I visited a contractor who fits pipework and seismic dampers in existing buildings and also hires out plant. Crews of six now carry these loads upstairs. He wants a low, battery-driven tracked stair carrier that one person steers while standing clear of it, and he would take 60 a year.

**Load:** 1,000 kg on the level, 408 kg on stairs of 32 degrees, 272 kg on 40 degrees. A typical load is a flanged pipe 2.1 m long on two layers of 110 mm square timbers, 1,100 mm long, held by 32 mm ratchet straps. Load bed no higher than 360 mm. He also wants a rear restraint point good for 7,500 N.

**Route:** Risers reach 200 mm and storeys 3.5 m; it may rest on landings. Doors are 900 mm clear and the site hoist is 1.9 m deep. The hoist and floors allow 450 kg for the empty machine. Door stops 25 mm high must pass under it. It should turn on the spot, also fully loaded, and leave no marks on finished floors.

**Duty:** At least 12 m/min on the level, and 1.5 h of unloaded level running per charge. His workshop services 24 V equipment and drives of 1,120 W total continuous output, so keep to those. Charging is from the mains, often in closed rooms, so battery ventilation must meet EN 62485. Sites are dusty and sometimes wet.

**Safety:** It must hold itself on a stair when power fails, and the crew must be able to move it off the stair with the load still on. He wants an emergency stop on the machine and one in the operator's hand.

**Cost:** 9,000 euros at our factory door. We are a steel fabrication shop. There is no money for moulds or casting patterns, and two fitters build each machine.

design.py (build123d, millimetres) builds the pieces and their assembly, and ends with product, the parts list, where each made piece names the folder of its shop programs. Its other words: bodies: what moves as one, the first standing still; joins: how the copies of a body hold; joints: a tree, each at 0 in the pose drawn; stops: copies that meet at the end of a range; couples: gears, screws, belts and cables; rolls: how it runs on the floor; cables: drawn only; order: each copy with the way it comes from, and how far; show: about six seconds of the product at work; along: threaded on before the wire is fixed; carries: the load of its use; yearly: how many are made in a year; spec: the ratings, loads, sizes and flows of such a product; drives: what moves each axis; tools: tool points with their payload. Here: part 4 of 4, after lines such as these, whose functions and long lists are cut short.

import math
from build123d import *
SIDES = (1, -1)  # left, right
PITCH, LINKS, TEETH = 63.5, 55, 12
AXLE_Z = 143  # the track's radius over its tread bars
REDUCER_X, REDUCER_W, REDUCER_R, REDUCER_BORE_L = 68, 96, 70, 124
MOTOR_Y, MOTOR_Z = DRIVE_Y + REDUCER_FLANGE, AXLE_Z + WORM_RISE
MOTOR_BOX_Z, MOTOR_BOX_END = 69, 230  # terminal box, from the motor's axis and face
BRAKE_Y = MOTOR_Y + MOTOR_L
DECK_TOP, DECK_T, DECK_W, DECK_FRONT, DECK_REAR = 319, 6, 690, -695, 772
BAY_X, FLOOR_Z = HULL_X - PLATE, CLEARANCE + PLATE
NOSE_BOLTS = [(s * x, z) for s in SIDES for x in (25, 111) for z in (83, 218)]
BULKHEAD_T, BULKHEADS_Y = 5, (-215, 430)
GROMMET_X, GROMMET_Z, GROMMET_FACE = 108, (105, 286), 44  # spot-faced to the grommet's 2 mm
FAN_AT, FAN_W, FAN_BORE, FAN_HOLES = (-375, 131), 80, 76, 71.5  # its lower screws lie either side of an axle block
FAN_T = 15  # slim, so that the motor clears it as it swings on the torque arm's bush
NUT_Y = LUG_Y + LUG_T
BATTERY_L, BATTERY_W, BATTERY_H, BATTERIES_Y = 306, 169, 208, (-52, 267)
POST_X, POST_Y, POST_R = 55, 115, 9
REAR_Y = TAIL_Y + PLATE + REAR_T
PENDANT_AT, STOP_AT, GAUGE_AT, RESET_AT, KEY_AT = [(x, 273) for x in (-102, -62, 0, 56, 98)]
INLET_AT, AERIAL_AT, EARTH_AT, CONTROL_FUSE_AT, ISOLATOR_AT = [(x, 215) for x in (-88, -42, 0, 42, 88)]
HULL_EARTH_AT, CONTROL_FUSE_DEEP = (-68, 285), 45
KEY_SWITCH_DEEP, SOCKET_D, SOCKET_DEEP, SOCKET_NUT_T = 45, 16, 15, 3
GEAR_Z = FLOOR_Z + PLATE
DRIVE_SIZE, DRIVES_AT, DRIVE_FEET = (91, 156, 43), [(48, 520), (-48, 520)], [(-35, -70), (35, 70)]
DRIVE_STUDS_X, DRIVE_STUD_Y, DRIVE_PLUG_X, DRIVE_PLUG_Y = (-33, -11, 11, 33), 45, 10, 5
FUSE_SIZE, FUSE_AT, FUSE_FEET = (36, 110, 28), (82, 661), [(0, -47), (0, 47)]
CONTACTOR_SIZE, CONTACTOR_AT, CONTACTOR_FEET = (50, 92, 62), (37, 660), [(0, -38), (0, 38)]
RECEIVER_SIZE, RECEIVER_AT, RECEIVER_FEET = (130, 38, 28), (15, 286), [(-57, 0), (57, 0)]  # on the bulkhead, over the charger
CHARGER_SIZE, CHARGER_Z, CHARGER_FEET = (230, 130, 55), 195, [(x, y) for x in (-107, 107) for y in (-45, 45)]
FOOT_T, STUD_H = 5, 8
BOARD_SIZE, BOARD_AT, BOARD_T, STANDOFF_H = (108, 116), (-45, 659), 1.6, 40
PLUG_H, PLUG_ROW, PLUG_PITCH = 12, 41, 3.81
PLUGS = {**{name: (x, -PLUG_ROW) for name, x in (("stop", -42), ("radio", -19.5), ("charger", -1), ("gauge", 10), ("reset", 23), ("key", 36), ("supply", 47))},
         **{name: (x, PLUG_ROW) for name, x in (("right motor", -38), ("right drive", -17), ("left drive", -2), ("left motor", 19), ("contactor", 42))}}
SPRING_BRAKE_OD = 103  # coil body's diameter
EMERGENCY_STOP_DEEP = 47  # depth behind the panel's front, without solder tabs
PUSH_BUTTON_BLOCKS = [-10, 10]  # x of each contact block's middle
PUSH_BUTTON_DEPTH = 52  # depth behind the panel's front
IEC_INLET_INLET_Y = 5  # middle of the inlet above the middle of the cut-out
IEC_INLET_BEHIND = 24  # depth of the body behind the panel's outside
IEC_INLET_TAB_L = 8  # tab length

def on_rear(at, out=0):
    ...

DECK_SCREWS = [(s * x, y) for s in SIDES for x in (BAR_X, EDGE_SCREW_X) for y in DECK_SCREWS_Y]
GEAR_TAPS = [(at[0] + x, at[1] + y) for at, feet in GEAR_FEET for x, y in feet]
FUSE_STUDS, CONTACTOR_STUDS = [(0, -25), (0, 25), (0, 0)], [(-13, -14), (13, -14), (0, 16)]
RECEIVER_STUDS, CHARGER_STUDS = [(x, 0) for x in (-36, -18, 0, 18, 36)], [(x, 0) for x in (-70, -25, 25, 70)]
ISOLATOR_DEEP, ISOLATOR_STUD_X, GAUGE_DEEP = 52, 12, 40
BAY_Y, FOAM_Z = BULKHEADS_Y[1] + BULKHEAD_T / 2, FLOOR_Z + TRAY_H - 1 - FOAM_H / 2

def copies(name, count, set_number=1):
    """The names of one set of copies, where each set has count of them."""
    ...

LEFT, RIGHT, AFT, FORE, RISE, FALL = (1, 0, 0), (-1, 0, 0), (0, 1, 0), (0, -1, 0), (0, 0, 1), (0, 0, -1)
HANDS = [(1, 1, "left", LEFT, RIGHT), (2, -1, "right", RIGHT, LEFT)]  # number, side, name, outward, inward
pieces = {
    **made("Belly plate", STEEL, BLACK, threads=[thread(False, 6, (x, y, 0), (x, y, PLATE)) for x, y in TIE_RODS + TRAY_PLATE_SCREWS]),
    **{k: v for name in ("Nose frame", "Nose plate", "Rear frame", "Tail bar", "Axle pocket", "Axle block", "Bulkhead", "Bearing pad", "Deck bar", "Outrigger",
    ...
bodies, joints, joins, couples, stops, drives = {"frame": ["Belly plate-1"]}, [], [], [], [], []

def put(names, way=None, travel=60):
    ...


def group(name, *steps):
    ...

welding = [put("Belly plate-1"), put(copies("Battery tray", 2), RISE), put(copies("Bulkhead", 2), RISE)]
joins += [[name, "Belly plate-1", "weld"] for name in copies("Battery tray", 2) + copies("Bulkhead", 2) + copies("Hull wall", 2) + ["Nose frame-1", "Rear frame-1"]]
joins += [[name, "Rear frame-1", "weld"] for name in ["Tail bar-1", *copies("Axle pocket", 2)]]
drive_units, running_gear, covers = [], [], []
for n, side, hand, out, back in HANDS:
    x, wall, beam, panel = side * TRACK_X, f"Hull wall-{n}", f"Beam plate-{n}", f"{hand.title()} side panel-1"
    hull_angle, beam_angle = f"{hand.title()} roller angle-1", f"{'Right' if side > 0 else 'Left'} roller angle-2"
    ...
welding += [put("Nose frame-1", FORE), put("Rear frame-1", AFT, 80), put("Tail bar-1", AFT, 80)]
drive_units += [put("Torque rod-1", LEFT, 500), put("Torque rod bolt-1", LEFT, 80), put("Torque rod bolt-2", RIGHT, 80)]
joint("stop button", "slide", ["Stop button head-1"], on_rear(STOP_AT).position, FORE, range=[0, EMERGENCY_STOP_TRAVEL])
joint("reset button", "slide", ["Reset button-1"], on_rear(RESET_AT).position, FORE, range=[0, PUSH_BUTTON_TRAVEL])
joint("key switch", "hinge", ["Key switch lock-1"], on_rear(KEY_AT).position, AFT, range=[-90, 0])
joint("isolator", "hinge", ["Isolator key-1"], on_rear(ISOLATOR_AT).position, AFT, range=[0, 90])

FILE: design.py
joins += [[pad, f"Battery tray-{n}", "glue"] for n in (1, 2) for pad in copies("Battery pad", 4, n)]
joins += [[grommet, f"Bulkhead-{n}", "snap"] for n in (1, 2) for grommet in copies("Grommet", 4, n)]
joins += [["Deck seal-1", "Rear frame-1", "glue"], ["Transmitter magnet-1", "Rear frame-1", "magnet"], ["Inlet cap-1", "Mains inlet-1", "press"]]

electrics = [
    put(copies("Grommet", 4, 1), FORE, 30), put(copies("Grommet", 4, 2), AFT, 30),
    group("controller", put("Electrical plate-1"), put([*copies("Motor drive", 2), "Main fuse-1", "Contactor-1", *copies("Standoff", 6)], RISE, 80),
          put(copies("Unit screw", len(GEAR_TAPS)), RISE, 80), put("Relay board-1", RISE, 80), put(copies("Board screw", 6), RISE, 80)),
    put("@controller", RISE, 270), put(copies("Plate screw", 4), RISE, 270),
    {"put": ["Charger-1"], "path": [[0, 20, 0], [0, 0, 200]]}, put(copies("Charger screw", 4), AFT, 80), put("Earth screw-2", FORE), put("Earth nut-2", AFT),
    put("Receiver-1", RISE), put(copies("Receiver screw", 2), AFT, 350),
    put(copies("Battery pad", 8) + copies("Tie rod", 4), RISE, 270), put(copies("Battery", 2), RISE, 270), put(copies("Battery clamp", 2), RISE), put(copies("Tie rod nut", 4), RISE),
    group("rear panel", put("Rear panel-1"), put(["Stop button body-1", "Stop button head-1"], AFT), put(["Key switch body-1", "Key switch lock-1"], AFT, 90),
          put(["Reset button barrel-1", "Reset button-1"], AFT),
          put(["Battery gauge-1", "Pendant socket-1", "Aerial-1", "Control fuse-1", "Mains inlet-1"], AFT, 90), put(["Earth screw-1", "Inlet cap-1", *copies("Inlet screw", 2)], AFT),
          put([f"{name} nut-1" for name in ("Stop button", "Key switch", "Reset button", "Battery gauge", "Pendant socket", "Aerial", "Control fuse", "Earth")], FORE),
          put(["Stop button contacts-1", "Reset button contacts-1", "Isolator-1"], FORE, 80), put("Isolator nut-1", AFT),
          {**put("Isolator key-1", AFT), "turn": {"at": on_rear(ISOLATOR_AT).position, "axis": AFT, "angle": 90}}),
    put("@rear panel", AFT, 120), put(copies("Rear panel screw", 6), AFT, 80),
    put(["Anchor strap-7", "Anchor ring-7"], AFT, 90), put("Rear anchor bolt-1", AFT, 100), put(["Transmitter-1", "Transmitter magnet-1"], AFT, 100),
    put("Nose plate-1", FORE, 80), put(copies("Nose bolt", len(NOSE_BOLTS)), FORE, 80), put("Lashing ring-1", FORE, 80), put(copies("Lashing ring bolt", 4, 1), FORE, 80)]

deck = [put("Deck seal-1", RISE), put("Deck-1", RISE, 80), put(copies("Deck screw", len(DECK_SCREWS)) + copies("Eye bolt", 2), RISE)]

LASHINGS = ["Front lashing-1", "Middle lashing-1", "Rear lashing-1"]
cargo = [put(copies("Timber", 3), RISE), put(copies("Cross timber", 2), RISE), put("Pipe assembly-1", RISE, 120),
         *[{"put": [strap], "in_place": "tied"} for strap in LASHINGS], put(copies("Ratchet", 3), (-0.6, 0, 0.8), 20), put("Strap coil-1", RISE)]
joins += [["Strap coil-1", "Cross timber-2", "rests"]]
joins += [[timber, "Deck-1", "rests"] for timber in copies("Timber", 3)]
joins += [[cross, timber, "rests"] for cross in copies("Cross timber", 2) for timber in copies("Timber", 3)]
joins += [["Pipe assembly-1", cross, "rests"] for cross in copies("Cross timber", 2)]
joins += [[strap, f"Anchor ring-{k + first}", "tie"] for k, strap in enumerate(LASHINGS) for first in (1, 4)]  # they hook into the rings


def lead(d, colour, *stations):
    return {"d": d, "finish": f"{colour} rubber", "through": [["frame", list(place), way] for *place, way in stations]}


def arch(start, end, top):
    """From one upright terminal over to another."""
    run = Vector(end[0] - start[0], end[1] - start[1], 0)
    spring = top - run.length / 2
    legs = [[(*foot[:2], spring)] if spring > foot[2] + 5 else [] for foot in (start, end)]
    return [*[(*p, RISE) for p in [start] + legs[0]], (start[0] + run.X / 2, start[1] + run.Y / 2, top, tuple(run.normalized())), *[(*p, FALL) for p in legs[1] + [end]]]


def down_to(terminal, height):
    return [(*terminal[:2], height, FALL), (*terminal, FALL)]


def studs(place, size, spots):
    return [(place[0] + x, place[1] + y, GEAR_Z + size[2] + STUD_H) for x, y in spots]


def behind(spot, depth, x=0, z=0):
    return (spot[0] + x, REAR_Y - depth, spot[1] + z, FORE)


PLUG = {name: (BOARD_AT[0] + x, BOARD_AT[1] + y, GEAR_Z + STANDOFF_H + BOARD_T + PLUG_H) for name, (x, y) in PLUGS.items()}
FUSE_IN, FUSE_OUT, FUSE_CHARGE = studs(FUSE_AT, FUSE_SIZE, FUSE_STUDS)
MAIN_OUT, MAIN_IN, MAIN_COIL = studs(CONTACTOR_AT, CONTACTOR_SIZE, CONTACTOR_STUDS)
RADIO_RIGHT, RADIO_PENDANT, RADIO_AERIAL, RADIO_BOARD, RADIO_LEFT = [(RECEIVER_AT[0] + x, BAY_Y + RECEIVER_SIZE[2] + STUD_H, RECEIVER_AT[1]) for x, _ in RECEIVER_STUDS]
CHARGER_MAINS, CHARGER_LOCK, CHARGER_MINUS, CHARGER_PLUS = [(x, BAY_Y + CHARGER_SIZE[2] + STUD_H, CHARGER_Z) for x, _ in CHARGER_STUDS]
COMMON = studs(DRIVES_AT[0], DRIVE_SIZE, [(DRIVE_STUDS_X[0], DRIVE_STUD_Y)])[0]
LOW, HIGH = GROMMET_Z
POSTS_Y = [y + s * POST_Y for y in BATTERIES_Y for s in (-1, 1)]  # minus, the two linked ones, plus
INNER_LANE, OUTER_LANE = GROMMET_X - 6, GROMMET_X + 6
LANE_FROM, LANE_TO = BULKHEADS_Y[0] - 12, BULKHEADS_Y[1] - 10

# Supply rails
#   Traction, 24 V, 60 A rated, 136 A peak at full speed, 280 A for 0.5 s at a start: two 12 V 85 Ah batteries in series, 150 A fuse, isolator, contactor, both drives; 25 mm2, and 16 mm2 to each drive.
#     The isolator's two leads lie in service loops, so that the rear panel draws out 150 and the fuse block is reached under a loaded deck.
#   Control, 24 V, 3.5 A: from the isolator by a 20 mm link of 6 mm2 to the 5 A fuse in the rear panel, then 1.5 mm2 to the relay board and the key switch.
#   Run, 24 V, 2.6 A: the control rail behind stop channel A and relay K1, for the contactor's coil and the plus of both brakes.
#   Enable, 24 V, 0.1 A: the control rail behind stop channel B and relay K2, for both drives, and through them for the transistors in the brakes' minus.
#   Mains, 110 to 230 V, 4 A: fused inlet to the charger, three cores of 1.5 mm2, with earth wires to a stud on the rear panel and one on the hull.
#   Charge, 24 V, 16 A: charger to the fuse block's 25 A way and the common minus; 4 mm2.
# Loads and inputs
#   Left and right motor, 30 A, 68 A peak at full speed, 140 A at a start: each from its drive (60 A, 140 A peak) by a 10 mm2 pair through the upper grommets. After 60 s over 30 A a drive stops and brakes.
#   Left and right brake, 1 A, thermal switch, and fan, 0.3 A: a two-core lead each, through the lower grommets to that motor's plug on the board.
#   Contactor: four cores, for its coil of 0.5 A and its mirror contact.
#   Stop button and the receiver's stop relays: one contact of each in channel A and one in channel B. The charger's interlock and both thermal switches lie ahead of both.
#   Reset button: three cores. It gives one pulse from a capacitor, which charges only while K1, K2 and the contactor have dropped out and the button is up.
#   Key switch and battery gauge: a two-core lead each.
#   Receiver, 3 W: six cores from the board, a speed lead to each drive, and the leads of aerial and pendant socket.
#   Drives: three cores each to the board, for enable, brake request and return.
cables = [
    lead(10, "red", (POST_X, POSTS_Y[1] + POST_R, HIGH, AFT), (POST_X, POSTS_Y[2] - POST_R, HIGH, AFT)),
    lead(10, "red", (POST_X + POST_R, POSTS_Y[3], HIGH, LEFT), (INNER_LANE, LANE_TO, HIGH, AFT), (INNER_LANE, 550, HIGH, AFT), *down_to(FUSE_IN, 200)),
    lead(10, "red", (*FUSE_OUT, RISE), (*FUSE_OUT[:2], 135, RISE), (108, 622, 178, FORE), (112, 588, 211, RISE), (106, 622, 244, AFT),
         (*behind(ISOLATOR_AT, ISOLATOR_DEEP, ISOLATOR_STUD_X)[:3], AFT)),
    lead(10, "red", behind(ISOLATOR_AT, ISOLATOR_DEEP, -ISOLATOR_STUD_X), (62, 600, 260, FORE), (54, 567, 226, FALL), (50, 600, 192, AFT), (*MAIN_IN, FALL)),
    lead(5, "red", (*CHARGER_PLUS, AFT), (CHARGER_PLUS[0], 625, CHARGER_Z, AFT), *down_to(FUSE_CHARGE, 135)),
    lead(5, "black", (*CHARGER_MINUS, AFT), (*COMMON, (0, 0.3, -0.95))),
    lead(7, "white", behind(INLET_AT, IEC_INLET_BEHIND + IEC_INLET_TAB_L, 0, IEC_INLET_INLET_Y), (-76, 620, 205, FORE), (*CHARGER_MAINS, FORE)),
    lead(3, "green", behind(INLET_AT, IEC_INLET_BEHIND + IEC_INLET_TAB_L, 0, IEC_INLET_INLET_Y + 4), (-45, 685, 200, LEFT), (*behind(EARTH_AT, 16)[:3], AFT)),
    lead(3, "green", behind(EARTH_AT, 16), (-20, 620, 262, (0, -0.8, 0.6)), (HULL_EARTH_AT[0], 500, 304, FORE),
         (HULL_EARTH_AT[0], BULKHEADS_Y[1] - BULKHEAD_T / 2 + 16, HULL_EARTH_AT[1], FORE)),
    lead(5, "red", (*behind(ISOLATOR_AT, ISOLATOR_DEEP - 4, -ISOLATOR_STUD_X - 6)[:3], RIGHT), (*behind(CONTROL_FUSE_AT, CONTROL_FUSE_DEEP - 1, SOCKET_D / 2)[:3], RIGHT)),
    lead(3, "red", behind(CONTROL_FUSE_AT, CONTROL_FUSE_DEEP), *down_to(PLUG["supply"], 165)),
    lead(3, "black", *arch(COMMON, PLUG["supply"], 160)),
    lead(5, "grey", *arch(MAIN_COIL, PLUG["contactor"], 166)),
    lead(4, "grey", (*CHARGER_LOCK, AFT), (CHARGER_LOCK[0], 575, CHARGER_Z, AFT), *down_to(PLUG["charger"], 145)),
    lead(6, "grey", behind(STOP_AT, EMERGENCY_STOP_DEEP, -5), *down_to(PLUG["stop"], 220)),
    lead(5, "grey", behind(KEY_AT, KEY_SWITCH_DEEP), (50, 655, 258, RIGHT), *down_to(PLUG["key"], 195)),
    lead(4, "grey", behind(RESET_AT, PUSH_BUTTON_DEPTH, PUSH_BUTTON_BLOCKS[0]), *down_to(PLUG["reset"], 210)),
    lead(4, "grey", behind(GAUGE_AT, GAUGE_DEEP), *down_to(PLUG["gauge"], 215)),
    lead(6, "grey", (*RADIO_BOARD, AFT), *down_to(PLUG["radio"], 215)),
    lead(5, "grey", behind(PENDANT_AT, SOCKET_DEEP), (PENDANT_AT[0], 670, 280, FORE), (*RADIO_PENDANT, FORE)),
    lead(3, "black", behind(AERIAL_AT, SOCKET_DEEP), (*RADIO_AERIAL, FORE)),
]
for (n, side, hand, out, back), place, radio in zip(HANDS, DRIVES_AT, (RADIO_LEFT, RADIO_RIGHT)):
    minus, *motor, plus = studs(place, DRIVE_SIZE, [(x, DRIVE_STUD_Y) for x in DRIVE_STUDS_X])
    to_board, to_radio = studs(place, DRIVE_SIZE, [(s * side * DRIVE_PLUG_X, DRIVE_PLUG_Y) for s in SIDES])
    motor_plug, drive_plug = PLUG[f"{hand} motor"], PLUG[f"{hand} drive"]
    box_y, box_z, minus_lane = MOTOR_Y + MOTOR_BOX_END, MOTOR_Z + MOTOR_BOX_Z, 5 * side - 70
    thermal_switch = [(side * 50, box_y, box_z - 5, AFT), (side * 50, -275, box_z - 5, AFT), (side * 56, -248, 252, FALL), (side * 104, -248, 135, FALL)]
    brake = [(side * REDUCER_X, BRAKE_Y + 22, MOTOR_Z - SPRING_BRAKE_OD / 2, FALL)]
    fan = [(side * (BAY_X - FAN_T / 2), FAN_AT[0] + FAN_W / 2, LOW, AFT)]
    for start, rise in ((thermal_switch, 5), (brake, 0), (fan, -5)):
        across = [(75, 600, LOW + rise, RIGHT), (35, 600, LOW + rise + 5, RIGHT), (8, 635, 148 + rise, AFT)] if side > 0 else [(-97, 615, 148 + rise, AFT)]
        cables.append(lead(4, "grey", *start, (side * GROMMET_X, LANE_FROM, LOW + rise, AFT), (side * GROMMET_X, 565, LOW + rise, AFT), *across,
                           (motor_plug[0], motor_plug[1] - 25, 148 + rise, AFT), (*motor_plug, FALL)))
    cables += [lead(7, colour, (side * REDUCER_X + 8 * s, box_y, box_z, AFT), (side * OUTER_LANE, LANE_FROM, HIGH + 5 * s, AFT),
                    (side * OUTER_LANE, 470, HIGH + 5 * s, AFT), (side * OUTER_LANE, 515 + 5 * s, 225, FALL), *down_to(stud, 135))
               for s, stud, colour in zip(SIDES, motor, ("orange", "blue"))]
    cables += [
        lead(8, "red", *arch(MAIN_OUT, plus, 180)),
        lead(8, "black", (POST_X - POST_R, POSTS_Y[0], HIGH, RIGHT), (minus_lane + 30, POSTS_Y[0] + 5 * side, HIGH + 2, RIGHT), (minus_lane, POSTS_Y[0] + 30 + 5 * side, HIGH + 2, AFT),
             (minus_lane, 330, HIGH + 2, AFT), (-INNER_LANE, LANE_TO, HIGH + 5 * side, AFT), (-INNER_LANE, 500, HIGH + 5 * side, AFT), *down_to(minus, 205 - 15 * side)),
        lead(4, "grey", (*to_board, RISE), (place[0], 552, 145, AFT), (place[0], 572, 145, AFT), *([(0, 596, 150, RIGHT)] if side > 0 else []),
             (-28 if side > 0 else -55, 625, 160, AFT), (drive_plug[0], drive_plug[1] - 30, 158, AFT), (*drive_plug, FALL)),
        lead(4, "grey", (*to_radio, RISE), (*to_radio[:2], 240, RISE), (*radio, FORE))]

TURN = TEETH * PITCH  # travel for one turn of the sprockets

product = {
    "name": "Twin-track stair carrier",
    "yearly": 60,
    "pieces": pieces,
    "bodies": bodies,
    "joins": joins,
    "joints": joints,
    "stops": stops,
    "couples": couples,
    "drives": drives,
    "tools": [{"on": "Deck-1", "at": [0, 0, DECK_TOP], "payload_kg": 1000}],
    "carries": [{"on": ["Deck-1"], "newtons": 9810}],
    "rolls": {"along": FORE, "wheels": []},
    "cables": cables,
    # Screws in tapped holes, but for the earth studs, go in with medium threadlocker.
    "order": welding + drive_units + running_gear + electrics + covers + deck + cargo,
    "show": [{"move": {"roll": TURN, "left sprocket": 360, "right sprocket": 360}, "seconds": 3.5},
             {"move": {"roll": 0, "left sprocket": 0, "right sprocket": 0}, "seconds": 3.5}],
    "spec": {"grams": 397000,
             "volts": 24, "watts": 1120,  # at the two motor shafts
             "run_hours": 1.5,  # unloaded on the level, at some 25 A; 0.7 h at the motors' full rating
             "loads": [*[{"joint": drive["joint"], "newton_metres": drive["peak"]} for drive in drives],
                       {"on": "Tail bar-1", "newtons": 7500, "way": AFT, "at": [0, NUT_Y, AXLE_Z]}]},
}
